**Background**

A mobility start-up wants to prove a new kind of small load carrier with its first trial users on footpaths, in parks and around buildings. Ordinary small wheels stop at stones and kerb edges, and large soft ones steer poorly at walking pace. The start-up needs a two-wheeled, self-balancing, radio-controlled rover whose wheels change between firm and soft.

**Goals**

- Carry 60 kg on an existing load frame, which is held by four M6 screws at the corners of a 50 mm square.
- Travel at 5 km/h or more, and drive and park on a 1 in 12 ramp.
- Cross loose stones and edges 50 mm high.
- Change the wheels fully from soft to firm, or back, within 6 s, also when they are worn.
- Never be stranded by a puncture.
- Stand unaided, loaded or empty, with the power off.
- Run for 1 h on a charge, with a battery that is exchanged on site.

**Constraints**

- Two rovers a year.
- At most 850 mm long, 1,050 mm wide and 650 mm high without its load, in every state, to suit the trial sites' gates and van.
- At most 75 kg empty, so that two people can load it.
- At least 90 mm of ground clearance when level.
- 48 V battery supply, with 1,800 W of rated motor power for driving and changing the two wheels together.
- 0 to 40 °C, dust, damp soil and wheel spray; no driving in rain.
- A stop button within a bystander's reach and a stop by radio, both to stop category 1 of IEC 60204-1, with the drives cut within 5 s.
- Parts and making below €45,000 a rover, tooling included.

---

**What the rover must withstand**

I allow 57 kg for the rover and 60 kg for its load, and calculate with 125 kg to leave room for growth. That puts 125 × 9.81 / 2 = 613 N on each wheel. For drops and kerbs I take three times this, 1.84 kN.

- **Ramp:** 1,226 N × (0.083 + 0.04 rolling) × 0.28 m = 42 N m, or 21 N m a wheel.
- **50 mm edge, firm wheel:** the lever is √(280² − 230²) = 160 mm, so 196 N m, or 98 N m a wheel.

**Decisions**

1. **A chain rim on cords, not a tyre.** A pneumatic tyre can change its pressure, but it can puncture and needs a compressor. Here 70 hinged blocks form a 560 mm rim on a soft honeycomb. Cords run from both hub halves to the blocks. Tight cords press the chain into a firm circle, and slack ones let it fold round a stone. Four strands at 73 N hold each block with 292 N. The chain's thrust is then 292 / (2π / 70) = 3.3 kN, which flat noses on the blocks carry instead of the pins.

2. **Spread the hub to tighten the cords.** Each strand spans 129 mm radially. Opening the hub from 20 to 40 mm lengthens it from √(129² + 13.6²) to √(129² + 23.6²), by 1.4 mm. The stroke is 56 mm. The 1.7 mm beyond the 40 mm gap takes up creep and cold, and the 0.7 mm below 20 mm slackens a chain that has grown in the heat.

3. **A screw that holds without power.** At full opening the cords push back with 140 × 73 × 31.6 / 132.8 = 2.4 kN. An air bellows would need its pressure held. A Tr20 × 4 screw has a lead angle of 4°, below the friction angle of about 6°, so it locks itself. At 3 kN it needs 3,000 N × 9 mm × tan 10° = 4.8 N m. The 3 N m gear motor gives 3 × 78 / 30 = 7.8 N m through spur gears. Three 14 mm hardened rods guide the sliding half.

4. **Geared wheel drives with a hollow middle.** A direct motor would have to give the whole 98 N m at the edge. A 2.4 N m frameless motor with a 50 to 1 strain wave reducer is far smaller, and has little backlash to disturb the balance. I rate it at 50 N m and 60 rpm, with 160 N m at peak. At 40 A the motor gives 2.4 × 40 / 21 × 50 = 229 N m before losses. The reducer's own bearing carries the overhung wheel, so the drive needs no second large bearing. The hub's cable runs through the middle to a slip ring.

5. **Move the load to balance and to park.** Sliding the 3.4 kg battery 310 mm would shift only 1 kg m. Sliding the load, with its plate and carriage, shifts 65 × 0.31 = 20 kg m, which moves the whole centre of gravity 160 mm. A bought ball-screw stage does this. Its steel plate, 90 × 240 × 25 mm and 4.2 kg, also trims the empty rover.

6. **Park on a tail skid.** The skid lands at 17° of tilt, 335 mm behind the axle. The stage then holds 65 × 9.81 × sin 17° = 186 N on level ground, and 236 N with the tail down a 1 in 12 ramp, against its rated 300 N. Level, the skid's lowest edge clears the ground by 103 mm.

7. **A bolted box of milled plates.** A welded frame would need a jig and machining afterwards to line up the drives. Two 20 mm side plates carry the drives in 92 mm bores, and dowels in the floor place them. Seventeen M5 screws a side give 17 × 4 kN × 0.15 = 10 kN of friction against 1.84 kN. Battery and amplifiers lie close to the axle, and the rear plate and a light tray carry the tail.

8. **Almost no tooling.** The cost aim and 280 blocks a year rule out an injection mould, so the blocks are printed in nylon powder. Only the honeycomb gets a mould, because its soft cells must come out in one piece.

**Making**

- **Nylon powder printing, PA12:** chain blocks, rim sleeves, front cover, stop hood. The blocks' tight pin holes are reamed.
- **Turning and milling, 7075-T6:** hub drums, sliding hubs, spoke rings, output flanges, rotor shafts. The two hub halves are hard anodised against wear.
- **Turning and milling, 6061-T6:** clamp and drive rings, drive housings. **Milling:** frame plates, tail truss, stage risers.
- **C45 steel:** guide rods, hardened and ground; lead screws; pinions, hobbed and hardened.
- **Moulding:** honeycomb in soft urethane rubber; its walls taper from both faces to release the mould.
- **Laser cutting:** tail plates, battery clamp, treads, felt wipers, foam seals.
- **Bought:** motors, reducers, brakes, encoders, slip rings, bearings, stage, amplifiers, battery, safety relay.

**Wiring**

- The battery feeds a 70 A fuse, an isolator and a contactor, then the amplifiers.
- A buffered 24 V converter feeds only control, brakes and the contactor coil.
- Leads from the deck pass through one pierced grommet.
- Each pin-out on the control board has a plug of its own size.

**Assembly and service**

1. Press the dowels into the floor; fit the modules, front plate, and rear plate with its tail.
2. Build each drive, slide its side plate over the tail end, and bolt it to the floor.
3. Fit the deck with stage, board and fuse.
4. Build each hub and rim. Lace both sides at 20 °C with the hub open 20 mm, then screw down the clamp rings.
5. Hang each wheel on its spigot and dowel, where its plug finds the socket. Screw it on from inboard and snap in the cap.
6. Slide in the battery from the front; fit clamp and cover. An exchange undoes five screws.

**Check against the brief**

| Target | Verdict |
|---|---|
| 60 kg, four M6 on 50 mm | Interface met; laden strength to be tested. I estimate 230 MPa in the guide rods at a kerb with the hub fully open, against a yield of 340 |
| 5 km/h | Met: π × 0.56 m × 60 rpm = 6.3 km/h |
| 1 in 12 ramp | Driving torque met, 21 of 50 N m. Parking to be tested: empty and facing downhill, it only just holds. The stage's steel plate must be heavier, by an amount to be worked out from the rover weighed with the front skids it still needs, as they pull it forward; this adds to the empty weight and to the stage's load |
| 50 mm edges | To be tested. The motors can give the 98 N m, within the 160 N m peak, but it exceeds the reducer's rated 76 N m for a moment. Folding round loose stones is also open, and so is balance: held on the edge, the rover needs its centre of gravity 160 mm ahead of the axle, and the load at its front stop brings it only about 65 × 160 / 125 = 83 mm. The lean or run-up for the rest has to be worked out, then tested |
| Change within 6 s | Met: 56 / 10.5 = 5.3 s for the whole stroke, 1.9 s in a new wheel |
| No punctures | Met, no air |
| Stands unaided | To be tested; empty, little weight rests on the skid, and how much the heavier plate must add is to be worked out with the front skids |
| 1 h, battery exchange | Exchange met. 720 Wh allows 720 W on average; running time to be tested |
| Size | Met as modelled: about 730 mm long when parked, 924 mm wide with both hubs fully open, 560 mm high. The front skids may add at most 120 mm to the parked length |
| 75 kg | Met by estimate as modelled: 57 kg planned, perhaps 65 kg with all details. That leaves 10 kg for the front skids, the heavier plate, the board's cover and the floor's splash guards; to be weighed with them. At 75 kg the laden rover weighs 135 kg, not 125, and its loads and torques rise by 8%: to 106 N m a wheel at the edge, and about 250 MPa in the guide rods |
| 90 mm clearance | Met at 103 mm with round wheels; sag of soft wheels to be tested |
| 48 V, 1,800 W | Met: 2 × 750 + 2 × 150 W |
| 0 to 40 °C, dirt, spray | Not met yet. Hubs have felt wipers and drives have lip seals, but the control board and the main fuse lie open on the deck; they need a spray-tight cover that clears the load frame. How it seals round the leads of radio, slide motor and home sensor, and still opens for the fuse, has to be worked out. Two 64 × 8 mm slots in the floor lie open under the slip rings, and need splash guards that still let water drain. The rest is to be tested |
| Stop by hand and by radio, within 5 s | Both are fitted; the button's top is 454 mm up at the tail. The relay cuts the drives after 4 s; the controlled stop is to be tested |
| €45,000 | Not costed: parts, making and the honeycomb's mould must be priced before release; printed blocks, plain milled plates and the bought stage serve it |

There are three more weak spots, and the first I can't accept. Nothing catches a forward fall if control or supply fails at speed. Skids at the front must do so, clear of 50 mm edges and of the battery's way out, and at least 90 mm off the ground when level; their height, reach and strength have to be worked out, then tested under full load. The chain creeps, and the wheel must be laced anew when the stroke is used up. The 160 N m peak exceeds the reducer's rated 76 N m, so it must stay brief. With a rover of 75 kg, a 50 mm edge asks for more than 76 N m until the lever has shrunk from 160 mm to 76 N m / 662 N = 115 mm, which is the first 11° of the climb. If this takes longer than 1 s, the controller gives up the climb, slides the load aft and rolls back; that is to be tested too.

The model that follows doesn't yet have the front skids, the heavier plate, the board's cover or the floor's splash guards. I won't release the rover to your trial users until all four are fitted and tested.

design.py (build123d, millimetres) builds the pieces and their assembly, and ends with product, the parts list, where each made piece names the folder of its shop programs. Its other words: bodies: what moves as one, the first standing still; joins: how the copies of a body hold; joints: a tree, each at 0 in the pose drawn; stops: copies that meet at the end of a range; couples: gears, screws, belts and cables; rolls: how it runs on the floor; cables: drawn only; order: each copy with the way it comes from, and how far; show: about six seconds of the product at work; along: threaded on before the wire is fixed; carries: the load of its use; yearly: how many are made in a year; spec: the ratings, loads, sizes and flows of such a product; drives: what moves each axis; tools: tool points with their payload; balances: it walks, flies, swims or balances; unit: two parts of one bought reducer or screw. Part 1 of 4:

FILE: design.py
"""Two-wheeled balancing rover with variable-stiffness wheels. x runs along the axle, y to the rear, z up."""
import math

from build123d import *


# ---- Layout
WHEEL_D = 560
TRACK = 708
AXLE_Z = WHEEL_D / 2
WHEEL_TURN = (11, 108)
HUB_STROKE, HUB_LACED, HUB_HARD = 56, 20, 40  # the whole gap, the gap at which the cords are laced, and the gap that hardens a new wheel
SLIDE_STROKE = 310

# ---- Screws: pitch, clearance hole, cap head (across, high), button head (across, high), countersunk head, key
# Every screw in metal is set with medium threadlocker, which the joins leave out
PITCH = {3: 0.5, 4: 0.7, 5: 0.8, 6: 1.0, 8: 1.25}
CLEAR = {3: 3.4, 4: 4.5, 5: 5.5, 6: 6.6, 8: 9}
CAP_HEAD = {3: (5.5, 3), 4: (7, 4), 5: (8.5, 5), 6: (10, 6)}
BUTTON_HEAD = {3: (5.7, 1.65), 4: (7.6, 2.2), 5: (9.5, 2.75), 6: (10.5, 3.3), 8: (14, 4.4)}
SUNK_HEAD = {4: 8.96, 5: 11.2}
KEY_AF = {3: 2, 4: 2.5, 5: 3, 6: 4, 8: 5}
COUNTERBORE = {4: 8, 5: 9.5, 6: 11}
RUN_OUT = 3  # pitches that a tap drill goes beyond the thread
LEAD_IN = 0.5
PILOT_PLAY = 0.04  # off the diameter of a spigot
GLUE_GAP = 0.05

# ---- Rim: radii from the axle, heights along it from the wheel's middle
BLOCKS = 70
BLOCK_ANGLE = 360 / BLOCKS
RIM_HALF = 41
TREAD_W, TREAD_L, TREAD_T = 21, 81.6, 5
BLOCK_TOP = math.sqrt(AXLE_Z**2 - (TREAD_W / 2) ** 2) - TREAD_T
BLOCK_FOOT_W, BLOCK_WAIST_W = 10, 23.2
BLOCK_BOND_W, BLOCK_BOND_H = 4, 1  # the ridge that is glued to the honeycomb
BLOCK_SOLE, BLOCK_WEB, BLOCK_HEAD_R, BLOCK_CHEEK = 3.5, 3, 263, 4
PIN_CIRCLE, PIN_D, PIN_L = 538, 4, 72
PIN_TIGHT, PIN_FREE, PIN_WAY, PIN_KNURL = 3.95, 5.3, 4.6, (16, 24)
PIN_X = PIN_CIRCLE / 2 * math.cos(math.radians(BLOCK_ANGLE / 2))
PIN_Y = PIN_CIRCLE / 2 * math.sin(math.radians(BLOCK_ANGLE / 2))
KNUCKLE_R, KNUCKLE_HALF, KNUCKLE_PLAY, KNUCKLE_NOSE = 5.5, 26, 0.3, 4.9
EAR_T, EAR_R, EAR_TOP = 5, (262, 279), 47.5
HOOK_R, HOOK_D, HOOK_MOUTH, HOOK_Z = 255, 8, 1, (42.8, 45.5)  # its lip, and the mouth between lip and ear
HOOK_LIP = EAR_R[0] - HOOK_MOUTH - HOOK_R - HOOK_D / 2
HOOP_R, HOOP_Z, HOOP_D = 266, 44, 3
CORD_D, CORD_HOOK_Z = 1.2, 41.8  # a 1.5 aramid braid, as thick as it lies under its clamp
COMB_R, COMB_BAND = (128, 240), 1.8  # honeycomb, inside and outside; its outer band
COMB_NODES = (130, 157, 178, 198, 219, 242)
COMB_COLUMNS, COMB_WALL, COMB_CORNER, COMB_TURN = 36, 2.8, 2.4, -5
COMB_DRAFT = 0.5  # the walls grow to 3.5 in the wheel's middle

# ---- Hub rings
RING_R, RING_SCREW_R, RING_SCREWS = 128, 114, 7
CLAMP_BORE_R, CLAMP_Z = 90, (46, 52)
SPOKE_BORE_R, SPOKE_Z = 79, (RIM_HALF, CLAMP_Z[0] - CORD_D)
SPOKE_PILOT_R, SPOKE_PILOT_L, SPOKE_PILOT_WALL = 107, 3.5, 4
PEG_R, PEG_D, PEG_TOP = 86.7, 4.5, 50.5
RIB_D, RIB_HOLE, CORD_EDGE_R, CORD_EDGE_DROP = 7, 5.3, 126, 0.5
DRIVE_RING_T, DRIVE_RING_WINDOW, DRIVE_RING_SINK, DRIVE_RING_SPREAD = 8, 12, 3.5, 2.5 * BLOCK_ANGLE
WHEEL_FACE = -CLAMP_Z[1] - DRIVE_RING_T
WHEEL_SCREW_R, WHEEL_SCREWS = 86, 6
CLOCK_R, CLOCK_D, CLOCK_TIGHT, CLOCK_FREE, CLOCK_L, CLOCK_OUT = 100, 4, 3.98, 4.2, 10, 4.5  # the dowel that clocks the wheel on its drive
CAP_R, CAP_T = 82, 3
CAP_BORE_R, CAP_FOOT, CAP_BARB, CAP_BARB_W, CAP_BARBS, CAP_SEAL_T = 77.5, 37, 0.6, 16, 4, 5

# ---- Hub gap mechanism
# The amplifier opens the hub until its current says that each strand pulls 73 N: each block is then held by 290 N, and the chain pressed together by 3.3 kN.
# At room temperature a new wheel is soft at the gap at which it was laced. The travel below that gap slackens a chain that has grown in the sun; the travel
# beyond the hard gap takes up creep and frost. The rim goes half as far on its sleeve.
SLEEVE_HALF, SLEEVE_PLAY = 39.5, 0.8  # the play, on the radius, takes the scatter of the print and 25 K of cold
SPLINES, SPLINE_R, SPLINE_D, SPLINE_Z, SPLINE_END = 28, 125.2, 8, (-4, 8), -5
DRUM_R, DRUM_BORE_R, DRUM_END, WEB_Z = 123.4, 119.5, 32.5, (-40, -32)
DRUM_SPIGOT_END, DRUM_SPIGOT_BORE_R, DRUM_GROOVE_W = -56, 76, 7
WINDOW_R, WINDOW_D = 97, 32
SLIDER_R, SLIDER_Z, SKIRT_R = 119, (-30, -22), 116
WIPER_T, WIPER_W, WIPER_BITE, WIPER_LIP = 4, 3.2, 0.3, 1.5
WIPER_Z = SLEEVE_HALF - WIPER_LIP - WIPER_T
LOBE_R, POCKET_CORNER, RING_THREAD = 8, 9, 11
ROD_R, ROD_D, ROD_SPIGOT, ROD_COLLAR, ROD_PLAY = 62, 14, 10, 20, 0.06
BUSH_D, BUSH_L, BUSH_LEAD, BUSH_LEAD_ANGLE, BUSH_EDGE, BUSH_JOINT = 16, 15, 0.6, 20, 0.2, 0.23  # wrapped bush of ISO 3547
BUSH_BOSS, BUSH_MOUTH, BUSH_SHOULDER_D, BUSH_SHOULDER_T = 24, 0.4, 14.5, 1  # the shoulder backs the bush at the open stop
BUSH_Z = SLIDER_Z[0] + BUSH_SHOULDER_T
BUSH_TOP = BUSH_Z + BUSH_L
ROD_END = BUSH_TOP + HUB_STROKE
LEAD_D, LEAD_PITCH, LEAD_CREST, LEAD_END, LEAD_THREAD_FROM = 20, 4, 0.25, 48, -20.5  # Tr20 x 4 of ISO 2904, packed with waterproof lithium grease
NUT_D, NUT_FLOAT, NUT_FLANGE, NUT_Z, NUT_SCREW_R, NUT_BOSS, NUT_BOSS_TOP = 30, 0.4, 46, (-19.5, -13.5, 0.5), 19, 66, -5.5
THRUST_BEARING = (15, 35, 15.9, 21.4)  # 3202-2RS: bore, outside, width, inner ring
THRUST_Z = -38
THRUST_TOP = THRUST_Z + THRUST_BEARING[2]
THRUST_D, THRUST_FLANGE, THRUST_FLANGE_T, THRUST_LIP_D, THRUST_LIP_T, THRUST_SCREW_R = 40, 56, 4, 29, 2, 24
MODULE, GEAR_TEETH, PINION_TEETH, BACKLASH, GEAR_Z = 1, 78, 30, 0.08, (-50, -42)
GEAR_CENTRES = MODULE * (GEAR_TEETH + PINION_TEETH) / 2
GEAR_HUB, PINION_HUB, PINION_END = 24, 18, -58
KEY_W, KEY_L, KEY_DEPTH, KEY_HUB_DEPTH, KEY_Z = 5, 10, 3, 2.3, -43.5  # DIN 6885
GEARBOX_D, GEARBOX_L, FLAT_MOTOR_D, FLAT_MOTOR_L = 42, 42, 45, 26
GEARBOX_BOSS, GEARBOX_SCREW_R, GEARBOX_SHAFT, GEARBOX_FLAT, GEARBOX_RATIO = 22, 17.5, 8, 7, 15
MOTOR_WAY, LEAD_WAY, LEAD_SLOT, LEAD_WAY_AT = 47, 12, 18, (GEAR_CENTRES, 35)
HUB_AMP, HUB_AMP_AT, HUB_AMP_SCREWS = (26, 50, 14), (56, 120), 42
HUB_PLUG, HUB_PLUG_R, HUB_SOCKET, HUB_SOCKET_SCREWS, HUB_SOCKET_THREAD = (9, 15, 7), 51, (14, 20, 15.5), 28, 6.5
HOME_AT, HOME_D, HOME_L, HOME_GAP = (52, 240), 8, 22, 1
WASHER = (6.4, 17, 3)  # DIN 6340 M6

# ---- Wheel drive: stations are distances from the rover's middle
BODY_HALF = 166
CAN_R, CAN_FROM, CAN_TO = 79, 215, 286
NECK_R, NECK_FLANGE_T, CAN_SCREW_R, CAN_SCREWS = 58, 10, 67, 8
NECK_L = CAN_FROM - BODY_HALF
NECK_PLAY = 0.1  # e8 in the H7 bore of the drive housing
PILOT_D, PILOT_L, PILOT_LEAD, FOOT_SCREW_R, FOOT_SCREWS = 92, 16, 0.8, 51.5, 8
FLANGE_R, FLANGE_T, FLANGE_HOLE = 94, 6, 4
FLANGE_FACE = TRACK / 2 + WHEEL_FACE
FLANGE_WEB, FLANGE_DISH_R, FLANGE_SPIGOT, FLANGE_PILOT = 8, 60, 3.5, 3.5
SEAL_D, SEAL_OD, SEAL_W = 130, 150, 10
WEAR_BORE, WEAR_L, WEAR_TIGHT = 129, 14, 0.1  # the sleeve under the seal
O_RING_D, O_RING_CORD, O_RING_GROOVE = 120, 2, (2.8, 1.5)
REDUCER_SEAT, REDUCER_RATIO = 251, 50  # strain wave unit 32
REDUCER_OD, REDUCER_FT, REDUCER_PCD, REDUCER_N, REDUCER_BODY, REDUCER_DEPTH = 147, 11, 132, 12, 115, 32.5
REDUCER_OUTZ, REDUCER_PILOT, REDUCER_L, REDUCER_BORE, REDUCER_SHAFT = 25, 4, 65.5, 36, 44
REDUCER_OUTD, REDUCER_OPCD, REDUCER_IND, REDUCER_IPCD = 97, 72, 54, 45
OUTPUT_FACE = REDUCER_SEAT + REDUCER_OUTZ
INPUT_FACE = OUTPUT_FACE + 1 - REDUCER_L
STATOR_FROM = 174  # frameless motor 85 x 23
MOTOR_OD, MOTOR_STACK, MOTOR_HEAD, MOTOR_GAP_D, MOTOR_GAP, MOTOR_BORE, MOTOR_RIM, MOTOR_SLOTS, MOTOR_POLES = 85, 23, 5.5, 63, 0.6, 51, 2.2, 18, 20
MOTOR_LEAD_R, MOTOR_LEAD_WAY, MOTOR_LEAD_AT, MOTOR_LEAD_ANGLES = 39.5, 6, 167, (72, 84, 96, 108)  # three phases and the Hall cable
TAIL_BEARING, TAIL_BEARING_FROM = (25, 37, 7, 28.8), 155  # 6805
END_WALL = TAIL_BEARING_FROM + TAIL_BEARING[2]
TAIL_SEAT = TAIL_BEARING_FROM - 0.5  # the reducer alone places the shaft lengthwise
ROTOR_HUB_L, ROTOR_WEB, ROTOR_FLANGE_D, ROTOR_BORE, ROTOR_HOLLOW, ROTOR_FLATS, ROTOR_SCREW_HOLE = 41, 8, 60, 14, 34, 23, 4.3
BRAKE_D, BRAKE_L, BRAKE_SCREW_R = 71, 19, 31
BRAKE_FACE = BODY_HALF - PILOT_L
PILLAR_R, PILLAR_AF, PILLAR_L, PILLAR_STUD, PILLAR_THREAD = 40, 7, 35, 8, 10
TAIL_T, TAIL_R, TAIL_HOLE = 4, 45.5, 14
TAIL_FACE = BRAKE_FACE - PILLAR_L
ENCODER_D, ENCODER_L, ENCODER_BORE, ENCODER_SCREW_R, ENCODER_EAR = 48, 8, 20, 28, 4
ENCODER_COLLAR, ENCODER_HUB_L = (28, 5.5), 14
SLIP_D, SLIP_L, SLIP_FLANGE, SLIP_FLANGE_T, SLIP_SCREW_R, SLIP_STUB = 22, 26, 44.5, 2.4, 17.5, 7.8
TUBE_D, TUBE_BORE, TUBE_SEAT, TUBE_SEAT_L, TUBE_FROM = 12, 8, 11, 6, TAIL_FACE + 12
NIPPLE_D, NIPPLE_L, HOSE_WALL, HOSE_GRIP, HOSE_FROM = 9.6, 10, 1.5, 0.1, TAIL_FACE - 2
TUBE_L = OUTPUT_FACE + FLANGE_WEB - TUBE_FROM

# ---- Body: a short box about the axle holds all that is heavy, and a light tray runs on behind it
BODY_H, BODY_FRONT, SIDE_T = 178, -100, 20
BODY_REAR = 110
TRAY_END, TRAY_WEB_H, TRAY_SKIN, TRAY_RIM, TRAY_DRAIN = 310, 70, 2, 4, (132, 288)
INNER_HALF = BODY_HALF - SIDE_T
PLATE_T, END_T, SKIN, CORNER = 12, 10, 3, 7
FLOOR_Z, DECK_Z = AXLE_Z - BODY_H / 2, AXLE_Z + BODY_H / 2
FLOOR_TOP, END_H = FLOOR_Z + PLATE_T, BODY_H - 2 * PLATE_T
FRONT_Y, REAR_Y, SIDE_PITCH, SIDE_SINK = BODY_FRONT + END_T, BODY_REAR - END_T, 28, 6
PLATE_FRONT, PLATE_REAR = FRONT_Y - END_T / 2, REAR_Y + END_T / 2
EDGE_SCREW_Y, DOWEL_Y, DOWEL_D, DOWEL_TIGHT, DOWEL_L = (FRONT_Y, -28, 38, REAR_Y), (-72, 80), 5, 4.98, 20  # ISO 2338 m6, pressed into the floor
DOWEL_OUT, DOWEL_END_ROOM, DOWEL_FREE, DOWEL_SLOT = 8, 2, 5.02, (8, 5.04)  # in the side plate
FLOOR_SCREW_Y = (*EDGE_SCREW_Y, TRAY_END - PLATE_T / 2)
EDGE_Z, EDGE_THREAD = (BODY_H - PLATE_T) / 2, 13
DOWEL_DEPTH, SIDE_DOWEL_DEPTH = DOWEL_L - DOWEL_OUT + DOWEL_END_ROOM, DOWEL_OUT + DOWEL_END_ROOM
FRONT_SCREW_Z, REAR_SCREW_Z = [k * SIDE_PITCH for k in (-2, -1, 0, 1, 2)], [k * SIDE_PITCH for k in (-2, 0, 2)]
SIDE_BAY, SIDE_RIM, SIDE_BOSS_R = (-80, 90), 14, 60
FLOOR_SIDE_BAYS, FLOOR_REAR_BAY = (((-128, -86), (86, 128)), [(-36, 88)]), ([(-80, 80)], [(62, 88)])
FLOOR_FRONT_BAYS, FLOOR_DRAINS = (((-96, -12), (12, 96)), [(-87, -54)]), ((54, -62), (54, 75))
FLOOR_SLOT, FLOOR_SLOT_AT = (64, 8), (100, 0)
DECK_BAYS = ((-128, -55), (-41, 41), (55, 128)), [(-72, 82)]
REAR_BAYS = ([(-103, -8)], [(8, 69)]), (((-103, -48), (-38, -8)), [(-69, 2)]), (((8, 33), (43, 103)), [(-69, 69)])
COVER_FRONT, COVER_WALL, COVER_EDGE, COVER_PLAY = -122, 2.5, 2, 0.2
COVER_RIBS, COVER_RIB_H, COVER_TAB, COVER_SCREW_Y, COVER_SCREW_X = (132, 90), 3, 14, -88, 100

# ---- Tail: a truss on the tray's middle, with the skid below and the stop button above
# The skid lands at 17 degrees, 335 behind the axle; the parked rover with its load then has its weight 120 behind the axle, and 190 N on the slide.
PARK_TILT, SKID_BACK = 17, 335
SKID_D, SKID_T, SKID_EDGE, SKID_SINK, SKID_WASHER = 70, 18, 10, 11, (8.4, 24, 2)  # ISO 7093 M8
BUFFER_D, BUFFER_H, BUFFER_PLATE, BUFFER_STUD, BUFFER_THREAD = 40, 40, 2, 23, 8
TRUSS_T, TRUSS_BAR, TRUSS_SEAT, TRUSS_STEP_Y, TRUSS_KNEE_Y = 16, 12, 32, (284, 292), 345
MAST_Y, MAST_Z = (360, 374), (226, 400)
TRUSS_WINDOW = ((PLATE_REAR + TRUSS_BAR, 202), (352, 217), (PLATE_REAR + TRUSS_BAR, 356))
TRUSS_SCREW_Z, TRUSS_FOOT_Y, TRUSS_FOOT_THREAD = (-60, -5, 50), (200, 235, 270), 9
HOOD, HOOD_TOP, HOOD_LUG_T, HOOD_SCREW_Z, TRUSS_CLIP_Z = (48, 48, 56), 415, 5, (368, 392), 270
TRUSS_CLIP_Y = 250

# ---- Payload slide: a covered ball-screw stage of size 60
RISER, RISER_Y, RISER_SCREW_X, RISER_SINK, STAGE_SCREW_X = (110, 20, 21), (-85, 95), 48, 7, 15
STAGE_Z = DECK_Z + RISER[2]
STAGE_FRONT, STAGE_END_T, STAGE_RAIL_TO, STAGE_BLOCK_TO = -216, 6, 200, 245
STAGE_W, STAGE_RAIL_H, STAGE_WALL, STAGE_H, STAGE_COVER_W, STAGE_COVER_T = 60, 33, 8, 46, 70, 3
STAGE_SCREW_D, STAGE_SCREW_Z, STAGE_LEAD = 12, 24, 5
SENSOR_RAIL, SENSOR_RAIL_Z, SLOT, SLOT_MOUTH = (11, 15), 8.5, (6, 9), (2, 4)
SENSOR, SENSOR_Y, SLOT_NUT_T = (24, 22, 12), -85, 3
SENSOR_GAP, FLAG, CLIP_Y = 1.5, (3.5, 20), 150
CARRIAGE_Y, CARRIAGE_L, CARRIAGE_W, CARRIAGE_TOP, CARRIAGE_SCREWS = 150, 76, 86, 55, (78, 56)
STAGE_COVER_SCREW_X, STAGE_COVER_THREAD = 22, 8
STAGE_BUFFER = (13, 24, 12)  # bore, outside, long
SERVO_W, SERVO_L, SERVO_SHAFT, SERVO_SCREWS = 40, 110, 8, 32.5
# The steel plate is the balance weight of the empty rover
PAYLOAD_PLATE, PAYLOAD_AFT, PAYLOAD_GRID, PAYLOAD_SINK, PAYLOAD_THREAD = (CARRIAGE_W + 4, 240, 25), 25, 50, 7, 14

# ---- Electrics
BATTERY, BATTERY_Y, BATTERY_CORNER = (208, 64, 140), -78, 8  # ahead of the axle, against the weight of tail and slide motor
BATTERY_SEAT, BATTERY_PLAY, HATCH_CORNER = 7, 0.5, 3.5  # it slides out forward, through the front plate
BATTERY_Z, BATTERY_FRONT, BATTERY_REAR = FLOOR_Z + BATTERY_SEAT, BATTERY_Y - BATTERY[1] / 2, BATTERY_Y + BATTERY[1] / 2
PACK_PLUG, PACK_NOSE, PACK_PLUG_SCREWS = (50, 20, 28), (40, 12, 14), 62
PACK_PIN_D, PACK_PIN_L, PACK_PIN_OUT, PACK_PIN_SPAN = 6, 34, 10, 22
POST_D, POST_L, POST_THREAD, POST_X, PAD, PAD_T, PAD_SQUEEZE = 10, END_H, 12, 48, (180, 40), 6, 2
HOLDER_T, HOLDER_L, HOLDER_W, HOLDER_SPAN, HOLDER_SCREW_X = 2, 266, 50, 212, 123
HOLDER_DEPTH, HOLDER_Z = PLATE_FRONT - BATTERY_FRONT + PAD_T - PAD_SQUEEZE, BATTERY_Z + BATTERY[2] / 2
MODULE_SPAN, FOOT_T, TERMINAL_H, TERMINAL_SPAN = 62, 3, 8, 36  # screws, foot and plugs of every module
POWER_MODULE, SMALL_MODULE, CONTACTOR = (62, 22), (44, 24), (60, 45)  # wide, high
FLOOR_ROW, SMALL_X = 22, 58  # contactor, slide amplifier and chopper on the floor
WALL_ROW, WHEEL_AMP_X, CONVERTER_X, RELAY_AT = 21, 108, 38, (-43, -34)  # wheel amplifiers, converter and safety relay on the rear plate
BOARD, BOARD_AT, BOARD_HOLES, BOARD_HOLE, BOARD_POST = (70, 100, 1.6), (91, -21), (60, 90), 3.2, 20
BOARD_Z = DECK_Z + BOARD_POST
SUPPLY_PLUG, SUPPLY_PLUG_AT = (22, 9, 20), (11, -42)
SUPPLY_PINS, SUPPLY_PIN_HOLE = [(SUPPLY_PLUG_AT[0] + 3.96 * k, SUPPLY_PLUG_AT[1] + 1.4) for k in range(-2, 3)], 1.7  # JST VH
PLUG_PITCH, PLUG_END, PLUG_W, PLUG_H = 2.5, 2.45, 5.8, 13  # JST XH
# Each pin-out has its own number of ways, and the plugs of radio and bus are wider than any socket with 24 V
PLUG_WAYS = {"output": 2, "home": 3, "stop": 4, "radio": 5, "bus": 6}
OUTPUTS = ("left brake", "coil", "right brake")
PLUGS_AT = {"radio": (-12, -42), "home": (-6, -23), "left brake": (-23, 34), "bus": (-8, 34), "coil": (7, 34), "right brake": (22, 34), "stop": (-23, 22)}
FUSE_AT, FUSE_HOLDER, FUSE_SCREWS, FUSE_SUNK = (139, -60), (14, 34, 31), 46, 12
FUSE_BODY, FUSE_BLADE, FUSE_BLADE_PITCH = (8.9, 29.2, 21.6), (0.8, 8, 12.7), 16.3  # maxi fuse of ISO 8820-3
GROMMET_AT, GROMMET, GROMMET_SKIN = (92, 55), (40, 32), 1  # hole, bore
GROMMET_WAYS = {"to fuse": (8, -6, 6.5), "from fuse": (8, 6, 6.5), "slide": (-1, 11, 5), "supply": (-2, -5, 5.5), "right brake": (13, 0, 3), "left brake": (-12, 0, 3),
                "bus": (-9, -9, 3), "coil": (2, -12, 3), "stop": (-8, 7, 3), "radio": (-13, -5, 2)}  # x, y, across
RADIO, RADIO_AT = (26, 44, 14), (-92, 50)
STOP_HOLE, STOP_D, STOP_LEAD_AT, STOP_GROMMET = 22.3, 22, (20.5, -44), (12, 5)
ISOLATOR_AT, ISOLATOR_HOLE, CHARGE_AT, CHARGE_HOLE = (-54, 38), 22.3, (-21, 50), 16.1

UP, DOWN = (Align.CENTER, Align.CENTER, Align.MIN), (Align.CENTER, Align.CENTER, Align.MAX)
FLIP = Rot(180, 0, 0)


def polar(r, angle):
    return r * math.cos(math.radians(angle)), r * math.sin(math.radians(angle))


def circle_of(r, count, start=0):
    return [polar(r, start + k * 360 / count) for k in range(count)]


def corners_of(w, l):
    return [(-w / 2, -l / 2), (w / 2, -l / 2), (w / 2, l / 2), (-w / 2, l / 2)]


def at(points, z):
    return [(x, y, z) for x, y in points]


def under(points, z):
    """Places on a lower face, looking out of it."""
    return [Pos(x, y, z) * FLIP for x, y in points]


def outline(*corners):
    """Half section of a turned piece: (radius, height) or (radius, height, chamfer)."""
    points = []
    for k, (r, z, *edge) in enumerate(corners):
        for other in (corners[k - 1], corners[(k + 1) % len(corners)]) if edge else ():
            share = edge[0] / math.dist((r, z), other[:2])
            points.append((r + (other[0] - r) * share, z + (other[1] - z) * share))
        if not edge:
            points.append((r, z))
    return points


def section(points):
    with BuildSketch(Plane.XZ) as sketch:
        with BuildLine():
            Polyline(*points, close=True)
        make_face()
    return sketch.sketch


def bore(d, depth):
    Cylinder(d / 2, depth, align=DOWN, mode=Mode.SUBTRACT)


def tap_hole(d, depth):
    bore(d, depth)
    bore(d - PITCH[d], depth + RUN_OUT * PITCH[d])


def sunk_hole(d, depth):
    bore(CLEAR[d], depth)
    Cone(CLEAR[d] / 2, SUNK_HEAD[d] / 2, (SUNK_HEAD[d] - CLEAR[d]) / 2, align=DOWN, mode=Mode.SUBTRACT)


def bays(columns, rows, corner=CORNER):
    """Pockets with round corners, one for each span of x and span of y."""
    with BuildSketch() as sketch:
        for x0, x1 in columns:
            for y0, y1 in rows:
                with Locations(((x0 + x1) / 2, (y0 + y1) / 2)):
                    RectangleRounded(x1 - x0, y1 - y0, corner)
    return sketch.sketch


def annulus(inside, outside):
    with BuildSketch() as ring:
        Circle(outside)
        Circle(inside, mode=Mode.SUBTRACT)
    return ring.sketch


def tooth_gaps(count):
    """The gaps between involute spur teeth of 20 degrees; the first tooth lies on +x."""
    pitch_r, angle = MODULE * count / 2, math.radians(20)
    base, root, tip = pitch_r * math.cos(angle), pitch_r - 1.25 * MODULE, pitch_r + MODULE + 0.1
    involute = lambda a: math.tan(a) - a
    half = lambda r: math.degrees((math.pi * MODULE / 2 + BACKLASH) / (2 * pitch_r) - involute(angle) + involute(math.acos(min(base / r, 1))))
    with BuildSketch() as gap:
        with BuildLine():
            right, left = ([polar(r, side * half(r)) for r in (root, pitch_r, tip)] for side in (-1, 1))
            ThreePointArc(*right)
            Line(right[2], left[2])
            ThreePointArc(*left[::-1])
            Line(left[0], right[0])
        make_face()
    return Sketch([Rot(0, 0, (k + 0.5) * 360 / count) * gap.face() for k in range(count)])


RING_HOLES = circle_of(RING_SCREW_R, RING_SCREWS)
DRIVE_RING_HOLES = [p for side in (-1, 1) for p in circle_of(RING_SCREW_R, RING_SCREWS, side * DRIVE_RING_SPREAD)]
WHEEL_HOLES, JACK_HOLES = circle_of(WHEEL_SCREW_R, WHEEL_SCREWS), circle_of(WHEEL_SCREW_R, WHEEL_SCREWS, 180 / WHEEL_SCREWS)
WINDOWS = circle_of(WINDOW_R, RING_SCREWS, 180 / RING_SCREWS)
ROD_HOLES = circle_of(ROD_R, 3, 60)
NUT_HOLES, THRUST_HOLES = circle_of(NUT_SCREW_R, 4, 45), circle_of(THRUST_SCREW_R, 4, 45)
GEARBOX_FACE_HOLES = circle_of(GEARBOX_SCREW_R, 4, 45)
GEARBOX_HOLES = [(GEAR_CENTRES + x, y) for x, y in GEARBOX_FACE_HOLES]
HUB_AMP_HOLES, HUB_SOCKET_HOLES = ([tuple(Vector(r, side * span / 2).rotate(Axis.Z, HUB_AMP_AT[1]))[:2] for side in (-1, 1)]
                                   for r, span in ((HUB_AMP_AT[0], HUB_AMP_SCREWS), (HUB_PLUG_R, HUB_SOCKET_SCREWS)))
CLOCK_AT, MOTOR_LEAD_HOLES = polar(CLOCK_R, 180 / RING_SCREWS), [polar(MOTOR_LEAD_R, angle) for angle in MOTOR_LEAD_ANGLES]
REDUCER_HOLES, OUTPUT_HOLES, INPUT_HOLES = circle_of(REDUCER_PCD / 2, REDUCER_N, 15), circle_of(REDUCER_OPCD / 2, REDUCER_N), circle_of(REDUCER_IPCD / 2, 6)
CAN_HOLES, FOOT_HOLES = circle_of(CAN_SCREW_R, CAN_SCREWS), circle_of(FOOT_SCREW_R, FOOT_SCREWS, 180 / FOOT_SCREWS)
BRAKE_HOLES, PILLAR_HOLES = circle_of(BRAKE_SCREW_R, 3, 30), circle_of(PILLAR_R, 3, 30)
ENCODER_HOLES, SLIP_HOLES = circle_of(ENCODER_SCREW_R, 2), circle_of(SLIP_SCREW_R, 3, 90)
SIDE_HOLES = [(y, -EDGE_Z) for y in FLOOR_SCREW_Y] + [(y, EDGE_Z) for y in EDGE_SCREW_Y] + [(FRONT_Y, z) for z in FRONT_SCREW_Z] + [(REAR_Y, z) for z in REAR_SCREW_Z]
FRONT_DOWEL, REAR_DOWEL = [(y, -EDGE_Z) for y in DOWEL_Y]
MODULE_HOLES = [(x, FLOOR_ROW + s * MODULE_SPAN / 2) for x in (-SMALL_X, 0, SMALL_X) for s in (-1, 1)]
WALL_HOLES = [(x, z + s * MODULE_SPAN / 2) for x, z in ((-WHEEL_AMP_X, WALL_ROW), (CONVERTER_X, WALL_ROW), (WHEEL_AMP_X, WALL_ROW), RELAY_AT) for s in (-1, 1)]
POST_HOLES, PACK_PLUG_HOLES, HOLDER_HOLES, COVER_TOP_HOLES, TRAY_DRAINS, FLOOR_SLOTS = ([(s * x, y) for s in (-1, 1)] for x, y in (
    (POST_X, BATTERY_REAR + POST_D / 2), (PACK_PLUG_SCREWS / 2, BATTERY_REAR + PACK_PLUG[1] / 2), (HOLDER_SCREW_X, 0), (COVER_SCREW_X, COVER_SCREW_Y), TRAY_DRAIN, FLOOR_SLOT_AT))
BAY_DRAINS, COVER_LOW_HOLE = [(s * x, y) for x, y in FLOOR_DRAINS for s in (-1, 1)], (0, COVER_SCREW_Y)
HOLDER_THREADS = [(x, HOLDER_Z - AXLE_Z) for x, y in HOLDER_HOLES]
TRUSS_WALL_HOLES, TRUSS_FLOOR_HOLES = [(0, z) for z in TRUSS_SCREW_Z], [(0, y) for y in TRUSS_FOOT_Y]
RISER_HOLES = [(s * RISER_SCREW_X, y) for y in RISER_Y for s in (-1, 1)]
STAGE_HOLES = [(s * STAGE_SCREW_X, y) for y in RISER_Y for s in (-1, 1)]
STAGE_COVER_HOLES = [(s * STAGE_COVER_SCREW_X, y) for y in (STAGE_FRONT + STAGE_END_T / 2, STAGE_RAIL_TO + STAGE_END_T) for s in (-1, 1)]
BOARD_POSTS = [(BOARD_AT[0] + x, BOARD_AT[1] + y) for x, y in corners_of(*BOARD_HOLES)]
FUSE_HOLES = [(FUSE_AT[0], FUSE_AT[1] + s * FUSE_SCREWS / 2) for s in (-1, 1)]


# ================================================================ Rim

def make_chain_block():
    """Lies at +x from the wheel's axis. The knuckle's flat nose seats on the next block on the true circle, and bears the chain's thrust.
    The pin is loose in the fork and only keeps the blocks together; the wedge gaps let each hinge of the slack chain fold 22 degrees both ways.
    Only a narrow ridge is glued to the honeycomb, whose band has 17.5 free to stretch across each hinge."""
    foot, inside, wall = COMB_R[1] + GLUE_GAP, RIM_HALF - BLOCK_CHEEK, PIN_Y - KNUCKLE_R - KNUCKLE_PLAY
    fork, seat = KNUCKLE_HALF + KNUCKLE_PLAY, PIN_Y - KNUCKLE_NOSE
    with BuildPart() as block:
        with BuildSketch():
            Polygon((foot + BLOCK_BOND_H, -BLOCK_FOOT_W / 2), (PIN_X, -BLOCK_WAIST_W / 2), (BLOCK_TOP, -TREAD_W / 2),
                    (BLOCK_TOP, TREAD_W / 2), (PIN_X, BLOCK_WAIST_W / 2), (foot + BLOCK_BOND_H, BLOCK_FOOT_W / 2), align=None)
            with Locations((foot, 0)):
                Rectangle(4 * BLOCK_BOND_H, BLOCK_BOND_W)
            Circle(foot, mode=Mode.SUBTRACT)
            with Locations((PIN_X, PIN_Y), (PIN_X, -PIN_Y)):
                Circle(PIN_WAY / 2, mode=Mode.SUBTRACT)
        extrude(amount=RIM_HALF, both=True)
        hollow = BLOCK_HEAD_R - foot - BLOCK_SOLE
        with Locations(*[(BLOCK_HEAD_R - hollow / 2, s * (BLOCK_WEB + TREAD_W) / 2) for s in (-1, 1)]):
            Box(hollow, TREAD_W, 2 * inside, mode=Mode.SUBTRACT)
        with Locations((PIN_X, -seat - TREAD_W / 2)):  # room for the neighbours' knuckles
            Box(AXLE_Z, TREAD_W, 2 * fork, mode=Mode.SUBTRACT)
        with Locations(*[(PIN_X, wall + TREAD_W / 2, s * (inside + KNUCKLE_HALF) / 2) for s in (-1, 1)]):
            Box(AXLE_Z, TREAD_W, inside - KNUCKLE_HALF, mode=Mode.SUBTRACT)
        with Locations((PIN_X, PIN_Y)):
            Cylinder(KNUCKLE_R, 2 * KNUCKLE_HALF)
            Cylinder(PIN_TIGHT / 2, 2 * KNUCKLE_HALF, mode=Mode.SUBTRACT)
        with Locations(Rot(0, 0, BLOCK_ANGLE) * Pos(PIN_X, KNUCKLE_R / 2 - seat)):
            Box(2 * KNUCKLE_R, KNUCKLE_R, 2 * KNUCKLE_HALF, mode=Mode.SUBTRACT)
        tine = inside - KNUCKLE_PLAY - fork
        with Locations(*[(PIN_X, -PIN_Y, s * (fork + tine / 2)) for s in (-1, 1)]):
            Cylinder(KNUCKLE_R, tine)
            Cylinder(PIN_FREE / 2, tine, mode=Mode.SUBTRACT)
        with Locations(*[(sum(EAR_R) / 2, 0, s * (RIM_HALF + EAR_TOP) / 2) for s in (-1, 1)]):
            Box(EAR_R[1] - EAR_R[0], EAR_T, EAR_TOP - RIM_HALF)
        with Locations(*[(HOOP_R, 0, s * HOOP_Z) for s in (-1, 1)]):
            Cylinder(HOOP_D / 2 + 0.3, EAR_T, rotation=(90, 0, 0), mode=Mode.SUBTRACT)
        with Locations((HOOK_R, 0, RIM_HALF), Pos(HOOK_R, 0, -RIM_HALF) * FLIP):  # the cord is pulled flat through the mouth, and stays under the lip when slack
            Cylinder(HOOK_D / 2, HOOK_Z[1] - RIM_HALF, align=UP)
            with Locations(Pos(0, 0, HOOK_Z[0] - RIM_HALF) * Rot(0, 0, -90)):
                Cylinder(HOOK_D / 2 + HOOK_LIP, HOOK_Z[1] - HOOK_Z[0], 180, align=(Align.CENTER, Align.MIN, Align.MIN))
    return block.part


def make_tread_bar():
    with BuildPart() as tread:
        with BuildSketch():
            RectangleRounded(TREAD_L, TREAD_W, 1)
        extrude(amount=TREAD_T)
    return tread.part


HINGE_PIN = outline((0, -PIN_L / 2), (PIN_D / 2, -PIN_L / 2, LEAD_IN), (PIN_D / 2, PIN_L / 2, LEAD_IN), (0, PIN_L / 2))


def make_hinge_pin():
    with BuildPart() as pin:
        revolve(section(HINGE_PIN), Axis.Z)
    return pin.part


def honeycomb_cells():
    """Two neighbouring columns of hexagons, each with a half cell at one band."""
    step, last = 360 / COMB_COLUMNS, len(COMB_NODES) - 1
    with BuildSketch() as cells:
        for middle in range(last + 1):
            rows = [(k, step * (2 if k == middle else 1) / 3) for k in (middle - 1, middle, middle + 1) if 0 <= k <= last]
            turn = COMB_TURN + step * (1 - middle % 2)
            with BuildSketch() as cell:
                Polygon(*[polar(COMB_NODES[k], turn - a) for k, a in rows], *[polar(COMB_NODES[k], turn + a) for k, a in rows[::-1]], align=None)
                offset(amount=-COMB_WALL / 2, kind=Kind.INTERSECTION)
                with Locations(Rot(0, 0, 180)):
                    Circle(COMB_R[1] - COMB_BAND, mode=Mode.INTERSECT)
                fillet(cell.vertices(), COMB_CORNER)
    return cells.sketch


def make_honeycomb():
    """Urethane of 60 Shore A. Each half of its mould draws out of one side."""
    with BuildPart() as cores:
        extrude(Pos(0, 0, RIM_HALF) * honeycomb_cells(), amount=RIM_HALF, dir=(0, 0, -1), taper=COMB_DRAFT)
        mirror(about=Plane.XY)
    with BuildPart() as comb:
        extrude(Pos(0, 0, -RIM_HALF) * annulus(*COMB_R), amount=2 * RIM_HALF)
        with PolarLocations(0, COMB_COLUMNS // 2):
            add(cores.part, mode=Mode.SUBTRACT)
    return comb.part


# ================================================================ Hub: heights from the wheel's middle, outward

SLEEVE_BORE_R, SLEEVE_NECK_R, SLEEVE_R = DRUM_R + SLEEVE_PLAY, SLIDER_R + SLEEVE_PLAY, COMB_R[0] - GLUE_GAP
RIM_SLEEVE = outline((SLEEVE_BORE_R, -SLEEVE_HALF, LEAD_IN), (SLEEVE_R, -SLEEVE_HALF, LEAD_IN), (SLEEVE_R, SLEEVE_HALF, LEAD_IN), (SLEEVE_NECK_R, SLEEVE_HALF, 0.3),
                     (SLEEVE_NECK_R, DRUM_END, LEAD_IN), (SLEEVE_BORE_R, DRUM_END))


def wiper_radii(land):
    return land - WIPER_BITE, land - WIPER_BITE + WIPER_W


def make_rim_sleeve():
    """Carries the honeycomb and slides on the drum, so that the rim stays midway between the spoke rings. A wiper at each end, one on the drum and one
    on the skirt, shuts in the slide and the splines that take the torque."""
    with BuildPart() as sleeve:
        revolve(section(RIM_SLEEVE), Axis.Z)
        with BuildSketch(Plane.XY.offset(SPLINE_Z[0])):
            with PolarLocations(SPLINE_R, SPLINES):
                Circle(SPLINE_D / 2 - SLEEVE_PLAY)
            Circle(SLEEVE_BORE_R + 1, mode=Mode.INTERSECT)
        extrude(amount=SPLINE_Z[1] - SPLINE_Z[0])
        for land, z in ((DRUM_R, -WIPER_Z - WIPER_T), (SLIDER_R, WIPER_Z)):
            with Locations((0, 0, z)):
                Cylinder(wiper_radii(land)[1], WIPER_T, align=UP, mode=Mode.SUBTRACT)
    return sleeve.part


def make_wiper(land):
    """Oiled felt: it keeps out soil and spray, and lets the hub breathe."""
    with BuildPart() as wiper:
        extrude(annulus(*wiper_radii(land)), amount=WIPER_T)
    return wiper.part


def make_wiper_ring():
    return make_wiper(DRUM_R)


def make_skirt_wiper():
    return make_wiper(SLIDER_R)


SPIGOT_R, SPOKE_PILOT_Z = SPOKE_BORE_R - 0.08, RIM_HALF - SPOKE_PILOT_L
DRUM = outline((THRUST_LIP_D / 2, WEB_Z[0], LEAD_IN), (DRUM_SPIGOT_BORE_R, WEB_Z[0]), (DRUM_SPIGOT_BORE_R, DRUM_SPIGOT_END, 0.3), (SPIGOT_R, DRUM_SPIGOT_END, LEAD_IN),
               (SPIGOT_R, -RIM_HALF), (DRUM_R, -RIM_HALF, LEAD_IN), (DRUM_R, DRUM_END, 1), (DRUM_BORE_R, DRUM_END, LEAD_IN), (DRUM_BORE_R, WEB_Z[1]),
               (THRUST_BEARING[1] / 2, WEB_Z[1], LEAD_IN), (THRUST_BEARING[1] / 2, THRUST_Z), (THRUST_LIP_D / 2, THRUST_Z))
DRUM_GROOVE, DRUM_GROOVE_DEPTH = (SPOKE_PILOT_R + 0.5 - DRUM_GROOVE_W, SPOKE_PILOT_R + 0.5), SPOKE_PILOT_L + 0.2


def make_hub_drum():
    """The fixed half of the hub: it carries the sleeve outside and the mechanism on its web. One greased spigot centres both spoke ring and drive ring."""
    web = WEB_Z[1] + RIM_HALF
    with BuildPart() as drum:
        revolve(section(DRUM), Axis.Z)
        extrude(Pos(0, 0, -RIM_HALF) * annulus(*DRUM_GROOVE), amount=DRUM_GROOVE_DEPTH, mode=Mode.SUBTRACT)  # clears the spoke ring's own spigot
        for points, d in ((RING_HOLES, 5), (WINDOWS, WINDOW_D), (ROD_HOLES, ROD_SPIGOT), (THRUST_HOLES, 4), (HUB_AMP_HOLES, 3),
                          ([(GEAR_CENTRES, 0)], GEARBOX_BOSS + 0.1), ([LEAD_WAY_AT], LEAD_WAY), ([polar(*HOME_AT)], HOME_D)):
            with Locations(*at(points, WEB_Z[1])):
                bore(d, web)
        with Locations(*under(GEARBOX_HOLES, WEB_Z[0])):
            sunk_hole(4, web)
        with Locations(*at(circle_of(SPLINE_R, SPLINES), DRUM_END)):
            bore(SPLINE_D, DRUM_END - SPLINE_END)
    return drum.part


THRUST_ROOM_R, THRUST_ROOM_TOP = THRUST_FLANGE / 2 + 1, WEB_Z[1] + THRUST_FLANGE_T + CAP_HEAD[4][1] + 1
SLIDER = outline((NUT_D / 2, NUT_Z[1], LEAD_IN), (NUT_FLANGE / 2 + 1, NUT_Z[1]), (NUT_FLANGE / 2 + 1, THRUST_ROOM_TOP), (THRUST_ROOM_R, THRUST_ROOM_TOP),
                 (THRUST_ROOM_R, SLIDER_Z[0], LEAD_IN), (SLIDER_R, SLIDER_Z[0], 1), (SLIDER_R, RIM_HALF, 1), (SPOKE_PILOT_R, RIM_HALF, 0.3), (SPOKE_PILOT_R, NUT_BOSS_TOP),
                 (NUT_D / 2, NUT_BOSS_TOP))


def motor_way():
    """Clears the hub motor and its leads over the whole gap."""
    with BuildSketch() as way:
        with Locations((GEAR_CENTRES, 0)):
            Circle(MOTOR_WAY / 2)
        with Locations((GEAR_CENTRES, LEAD_WAY_AT[1] / 2)):
            SlotCenterToCenter(LEAD_WAY_AT[1], LEAD_SLOT, rotation=90)
    return way.sketch


def slider_pocket():
    """The inside of the skirt, less seven lobes for the ring screws."""
    with BuildSketch() as pocket:
        Circle(SKIRT_R)
        with Locations(*RING_HOLES):
            Circle(LOBE_R, mode=Mode.SUBTRACT)
        fillet([v for v in pocket.vertices() if math.hypot(v.X, v.Y) > SKIRT_R - 0.1], POCKET_CORNER)
    return pocket.sketch


def make_sliding_hub():
    """The outer half of the hub: a piston with a skirt that covers the gap."""
    with BuildPart() as hub:
        revolve(section(SLIDER), Axis.Z)
        with BuildSketch(Plane.XY.offset(SLIDER_Z[1])):
            add(slider_pocket())
            Circle(NUT_BOSS / 2, mode=Mode.SUBTRACT)
        extrude(amount=RIM_HALF - SLIDER_Z[1], mode=Mode.SUBTRACT)
        with Locations(*at(ROD_HOLES, SLIDER_Z[1])):
            Cylinder(BUSH_BOSS / 2, BUSH_TOP - SLIDER_Z[1], align=UP)
        extrude(Pos(0, 0, SLIDER_Z[0]) * motor_way(), amount=NUT_BOSS_TOP - SLIDER_Z[0], mode=Mode.SUBTRACT)
        for points, d in ((WINDOWS, WINDOW_D), (ROD_HOLES, BUSH_SHOULDER_D), (NUT_HOLES, CLEAR[4])):
            with Locations(*at(points, NUT_BOSS_TOP)):
                bore(d, NUT_BOSS_TOP - SLIDER_Z[0])
        with Locations(*at(ROD_HOLES, BUSH_TOP)):
            bore(BUSH_D, BUSH_L)
            Cone(BUSH_D / 2, BUSH_D / 2 + BUSH_MOUTH, BUSH_MOUTH, align=DOWN, mode=Mode.SUBTRACT)
        with Locations(*at(RING_HOLES, RIM_HALF)):
            tap_hole(5, RING_THREAD)
    return hub.part


SPOKE_PLATE = outline((SPOKE_BORE_R, SPOKE_Z[0]), (SPOKE_PILOT_R - SPOKE_PILOT_WALL, SPOKE_Z[0]), (SPOKE_PILOT_R - SPOKE_PILOT_WALL, SPOKE_PILOT_Z),
                      (SPOKE_PILOT_R - 0.05, SPOKE_PILOT_Z, LEAD_IN), (SPOKE_PILOT_R - 0.05, SPOKE_Z[0]), (RING_R, SPOKE_Z[0], 0.3),
                      (RING_R, SPOKE_Z[1] - CORD_EDGE_DROP, 0.3), (CORD_EDGE_R, SPOKE_Z[1]), (SPOKE_BORE_R, SPOKE_Z[1], LEAD_IN))


def spoke_rib():
    """From a peg to the screw circle, where it is wide enough to keep the cords off a screw; the lanes between the ribs are even."""
    lean = 90 + math.degrees(math.asin((RIB_D - PEG_D) / 2 / (RING_SCREW_R - PEG_R)))
    with BuildSketch() as rib:
        with BuildLine():
            inner = CenterArc((PEG_R, 0), PEG_D / 2, lean, 360 - 2 * lean)
            outer = CenterArc((RING_SCREW_R, 0), RIB_D / 2, -lean, 2 * lean)
            Line(inner @ 1, outer @ 0)
            Line(outer @ 1, inner @ 0)
        make_face()
    return rib.sketch

def make_spoke_ring():
    """The cord goes round each peg and out through the lanes. These are no deeper than the cord, so the clamp ring grips every strand as it seats on the ribs."""
    with BuildPart() as ring:
        revolve(section(SPOKE_PLATE), Axis.Z)
        with BuildSketch(Plane.XY.offset(SPOKE_Z[1])):
            with PolarLocations(0, BLOCKS):
                add(spoke_rib())
        extrude(amount=CLAMP_Z[0] - SPOKE_Z[1])
        with BuildSketch(Plane.XY.offset(CLAMP_Z[0])):
            with PolarLocations(PEG_R, BLOCKS):
                Circle(PEG_D / 2)
        extrude(amount=PEG_TOP - CLAMP_Z[0])
        with Locations(*at(RING_HOLES, CLAMP_Z[0])):
            bore(RIB_HOLE, CLAMP_Z[0] - SPOKE_Z[0])
    return ring.part


CLAMP_T = CLAMP_Z[1] - CLAMP_Z[0]
CLAMP_RING = outline((CLAMP_BORE_R, CLAMP_Z[0], LEAD_IN), (RING_R, CLAMP_Z[0], 1), (RING_R, CLAMP_Z[1], 1), (CLAMP_BORE_R, CLAMP_Z[1], LEAD_IN))


def make_outer_clamp_ring():
    with BuildPart() as ring:
        revolve(section(CLAMP_RING), Axis.Z)
        with Locations(*at(RING_HOLES, CLAMP_Z[1])):
            sunk_hole(5, CLAMP_T)
    return ring.part


def make_inner_clamp_ring():
    with BuildPart() as ring:
        add(make_outer_clamp_ring())
        with Locations(*at(DRIVE_RING_HOLES, CLAMP_Z[1])):
            bore(4, CLAMP_T)
        with Locations((*CLOCK_AT, CLAMP_Z[1])):
            bore(CLOCK_TIGHT, CLAMP_T)
    return ring.part


DRIVE_RING = outline((SPOKE_BORE_R, 0, LEAD_IN), (RING_R, 0, LEAD_IN), (RING_R, DRIVE_RING_T, 1), (SPOKE_BORE_R, DRIVE_RING_T, LEAD_IN))
CLOCK_DEPTH = CLOCK_OUT + 1


def make_drive_ring():
    """The red ring stays on the drive, and the wheel is screwed to it; the large holes clear the ring screws."""
    with BuildPart() as ring:
        revolve(section(DRIVE_RING), Axis.Z)
        with Locations(*at(RING_HOLES, DRIVE_RING_T)):
            bore(DRIVE_RING_WINDOW, DRIVE_RING_T)
        with Locations(*at(DRIVE_RING_HOLES, DRIVE_RING_T)):
            bore(CLEAR[4], DRIVE_RING_T)
            bore(COUNTERBORE[4], DRIVE_RING_SINK)
        with Locations(*at(WHEEL_HOLES, DRIVE_RING_T)):
            bore(5, DRIVE_RING_T)
        with Locations(*under([CLOCK_AT], 0)):
            bore(CLOCK_FREE, CLOCK_DEPTH)
    return ring.part


CAP_NECK_R, CAP_CATCH, CAP_INSIDE = SPOKE_BORE_R - 0.1, SPOKE_Z[0] + 0.1, CLAMP_Z[1] - CAP_T
CAP_BARB_R, CAP_RAMP = SPOKE_BORE_R + CAP_BARB, CAP_BARB + 0.1
HUB_CAP = outline((0, CAP_INSIDE), (CAP_BORE_R, CAP_INSIDE), (CAP_BORE_R, CAP_FOOT), (CAP_NECK_R - 0.3, CAP_FOOT), (CAP_BARB_R, CAP_CATCH - CAP_RAMP - 0.6),
                  (CAP_BARB_R, CAP_CATCH - CAP_RAMP), (CAP_NECK_R, CAP_CATCH), (CAP_NECK_R, CAP_INSIDE), (CAP_R, CAP_INSIDE), (CAP_R, CLAMP_Z[1], 1), (0, CLAMP_Z[1]))


def make_hub_cap():
    """Four short barbs on a thin skirt go in one by one, at 30 N each; a screwdriver under the rim lifts them over their 45 degree ramps."""
    with BuildPart() as cap:
        revolve(section(HUB_CAP), Axis.Z)
        with BuildSketch(Plane.XY.offset(CAP_FOOT)):
            Circle(CAP_R)
            Circle(CAP_NECK_R, mode=Mode.SUBTRACT)
            with PolarLocations(CAP_NECK_R, CAP_BARBS):
                Rectangle(CAP_BARB_W, CAP_BARB_W, mode=Mode.SUBTRACT)
        extrude(amount=CAP_CATCH - CAP_FOOT, mode=Mode.SUBTRACT)
    return cap.part


def make_cap_seal():
    """Closed-cell foam between the cap's rim and the spoke ring; it also holds the barbs against their ledge."""
    with BuildPart() as seal:
        extrude(annulus(CAP_NECK_R, CAP_R), amount=CAP_SEAL_T)
    return seal.part


ROD_FOOT, ROD_THREAD, ROD_NECK, ROD_RELIEF = WEB_Z[0] + 0.5, 13, 13.2, 2


def guide_rod_outline(stock=0.0):
    spigot, rod = (ROD_SPIGOT - PILOT_PLAY) / 2, (ROD_D - ROD_PLAY) / 2 + stock
    return outline((0, ROD_FOOT), (spigot, ROD_FOOT, LEAD_IN), (spigot, WEB_Z[1]), (ROD_COLLAR / 2, WEB_Z[1], LEAD_IN), (ROD_COLLAR / 2, SLIDER_Z[0], LEAD_IN),
                   (rod, SLIDER_Z[0]), (rod, ROD_END, LEAD_IN + stock), (0, ROD_END))


def make_guide_rod():
    """Its collar is the stop of the closed hub."""
    with BuildPart() as rod:
        revolve(section(guide_rod_outline()), Axis.Z)
        with Locations((0, 0, SLIDER_Z[0] + ROD_RELIEF / 2 + 0.01)):  # relief for the grinding wheel
            Torus((ROD_NECK + ROD_RELIEF) / 2, ROD_RELIEF / 2, mode=Mode.SUBTRACT)
        with Locations(Pos(0, 0, ROD_END), Pos(0, 0, ROD_FOOT) * FLIP):
            tap_hole(6, ROD_THREAD)
    return rod.part


JOURNAL_R, LEAD_FOOT = THRUST_BEARING[0] / 2, GEAR_Z[0] + 0.5
LEAD_SCREW = outline((0, LEAD_FOOT), (JOURNAL_R - 0.02, LEAD_FOOT, LEAD_IN), (JOURNAL_R - 0.02, THRUST_Z - 0.5), (JOURNAL_R, THRUST_Z), (JOURNAL_R, THRUST_TOP),
                     (LEAD_D / 2, THRUST_TOP, 0.3), (LEAD_D / 2, LEAD_END, 2.2), (0, LEAD_END))


def make_lead_screw():
    with BuildPart() as screw:
        revolve(section(LEAD_SCREW), Axis.Z)
        with BuildSketch(Plane.YZ.offset(JOURNAL_R - KEY_DEPTH)):
            with Locations((0, KEY_Z)):
                SlotOverall(KEY_L, KEY_W, rotation=90)
        extrude(amount=KEY_DEPTH, mode=Mode.SUBTRACT)
        with Locations(Pos(0, 0, LEAD_FOOT) * FLIP):
            tap_hole(6, ROD_THREAD)
    return screw.part


def lead_nut_outline(bore_d=LEAD_D):
    body = (NUT_D - NUT_FLOAT) / 2
    return outline((bore_d / 2, NUT_Z[0]), (NUT_FLANGE / 2, NUT_Z[0], LEAD_IN), (NUT_FLANGE / 2, NUT_Z[1], LEAD_IN), (body, NUT_Z[1]), (body, NUT_Z[2], LEAD_IN), (bore_d / 2, NUT_Z[2]))


def make_lead_nut():
    """It floats in the sliding hub until its screws are tightened on the shut hub, so it lines up with the screw."""
    with BuildPart() as nut:
        revolve(section(lead_nut_outline()), Axis.Z)
        with Locations(*at(NUT_HOLES, NUT_Z[1])):
            bore(4, NUT_Z[1] - NUT_Z[0])
    return nut.part


THRUST_FLANGE_TOP = WEB_Z[1] + THRUST_FLANGE_T
THRUST_HOUSING = outline((THRUST_BEARING[1] / 2, WEB_Z[1], LEAD_IN), (THRUST_FLANGE / 2, WEB_Z[1], LEAD_IN), (THRUST_FLANGE / 2, THRUST_FLANGE_TOP, LEAD_IN),
                         (THRUST_D / 2, THRUST_FLANGE_TOP), (THRUST_D / 2, THRUST_TOP + THRUST_LIP_T, LEAD_IN), (THRUST_LIP_D / 2, THRUST_TOP + THRUST_LIP_T),
                         (THRUST_LIP_D / 2, THRUST_TOP), (THRUST_BEARING[1] / 2, THRUST_TOP))


def make_thrust_housing():
    """Holds the bearing down in the drum's web, which takes the thrust."""
    with BuildPart() as housing:
        revolve(section(THRUST_HOUSING), Axis.Z)
        with Locations(*at(THRUST_HOLES, THRUST_FLANGE_TOP)):
            bore(CLEAR[4], THRUST_FLANGE_T)
    return housing.part


GEAR_TIP_R, PINION_TIP_R, SET_SCREW_Z = MODULE * (GEAR_TEETH + 2) / 2, MODULE * (PINION_TEETH + 2) / 2, (PINION_END + GEAR_Z[0]) / 2
GEAR_BLANK = outline((JOURNAL_R, GEAR_Z[0]), (GEAR_TIP_R, GEAR_Z[0]), (GEAR_TIP_R, GEAR_Z[1]), (GEAR_HUB / 2, GEAR_Z[1]), (GEAR_HUB / 2, THRUST_Z, 1.5), (JOURNAL_R, THRUST_Z, LEAD_IN))
PINION_BLANK = outline((GEARBOX_SHAFT / 2, PINION_END), (PINION_HUB / 2, PINION_END, LEAD_IN), (PINION_HUB / 2, GEAR_Z[0]), (PINION_TIP_R, GEAR_Z[0]),
                       (PINION_TIP_R, GEAR_Z[1]), (GEARBOX_SHAFT / 2, GEAR_Z[1]))


def make_screw_gear():
    with BuildPart() as gear:
        revolve(section(GEAR_BLANK), Axis.Z)
        extrude(Pos(0, 0, GEAR_Z[0]) * tooth_gaps(GEAR_TEETH), amount=GEAR_Z[1] - GEAR_Z[0], dir=(0, 0, 1), mode=Mode.SUBTRACT)
        with Locations((0, 0, GEAR_Z[0])):
            Box(JOURNAL_R + KEY_HUB_DEPTH, KEY_W, THRUST_Z - GEAR_Z[0], align=(Align.MIN, Align.CENTER, Align.MIN), mode=Mode.SUBTRACT)
    return gear.part


def make_motor_pinion():
    with BuildPart() as pinion:
        revolve(section(PINION_BLANK), Axis.Z)
        extrude(Pos(0, 0, GEAR_Z[0]) * tooth_gaps(PINION_TEETH), amount=GEAR_Z[1] - GEAR_Z[0], dir=(0, 0, 1), mode=Mode.SUBTRACT)
        with Locations(Location((PINION_HUB / 2, 0, SET_SCREW_Z), (0, 90, 0))):
            bore(4, PINION_HUB / 2)
    return pinion.part


# ================================================================ Wheel drive: z outward along the axle

DISH, WEAR_SEAT_R = FLANGE_FACE - OUTPUT_FACE, (WEAR_BORE + WEAR_TIGHT) / 2
OUTPUT_FLANGE = outline((TUBE_SEAT / 2, FLANGE_WEB - TUBE_SEAT_L, 0.3), (REDUCER_SHAFT / 2 + 1, FLANGE_WEB - TUBE_SEAT_L), (REDUCER_SHAFT / 2 + 1, 0), (REDUCER_OUTD / 2 + 0.02, 0),
                        (REDUCER_OUTD / 2 + 0.02, -FLANGE_PILOT, 0.3), (WEAR_SEAT_R, -FLANGE_PILOT, 1), (WEAR_SEAT_R, DISH - FLANGE_T), (FLANGE_R, DISH - FLANGE_T, LEAD_IN),
                        (FLANGE_R, DISH, LEAD_IN), (SPIGOT_R, DISH), (SPIGOT_R, DISH + FLANGE_SPIGOT, LEAD_IN), (SPOKE_BORE_R - FLANGE_SPIGOT, DISH + FLANGE_SPIGOT),
                        (SPOKE_BORE_R - FLANGE_SPIGOT, DISH), (FLANGE_DISH_R, DISH, 1), (FLANGE_DISH_R, FLANGE_WEB), (TUBE_SEAT / 2, FLANGE_WEB))


def make_output_flange():
    with BuildPart() as flange:
        revolve(section(OUTPUT_FLANGE), Axis.Z)
        with Locations(*at(OUTPUT_HOLES, FLANGE_WEB)):
            bore(CLEAR[5], FLANGE_WEB)
        with Locations(*at(HUB_SOCKET_HOLES, FLANGE_WEB)):
            tap_hole(3, HUB_SOCKET_THREAD)
        for points, d in ((WHEEL_HOLES, CLEAR[5]), (JACK_HOLES, FLANGE_HOLE)):
            with Locations(*at(points, DISH)):
                bore(d, FLANGE_T)
    return flange.part


CAN_L, CAN_SEAT, CAN_THREAD = CAN_TO - CAN_FROM, REDUCER_SEAT - CAN_FROM, 12
DRIVE_HOUSING = outline((REDUCER_BODY / 2, 0, LEAD_IN), (CAN_R, 0, LEAD_IN), (CAN_R, CAN_L, LEAD_IN), (SEAL_OD / 2, CAN_L, 1), (SEAL_OD / 2, CAN_L - SEAL_W),
                        (REDUCER_OD / 2 + 0.5, CAN_L - SEAL_W), (REDUCER_OD / 2 + 0.5, CAN_SEAT), (REDUCER_BODY / 2, CAN_SEAT, LEAD_IN))


def make_drive_housing():
    with BuildPart() as housing:
        revolve(section(DRIVE_HOUSING), Axis.Z)
        with Locations(*at(REDUCER_HOLES, CAN_SEAT)):
            tap_hole(5, CAN_THREAD - 1)
        with Locations(*under(CAN_HOLES, 0)):
            tap_hole(6, CAN_THREAD)
    return housing.part
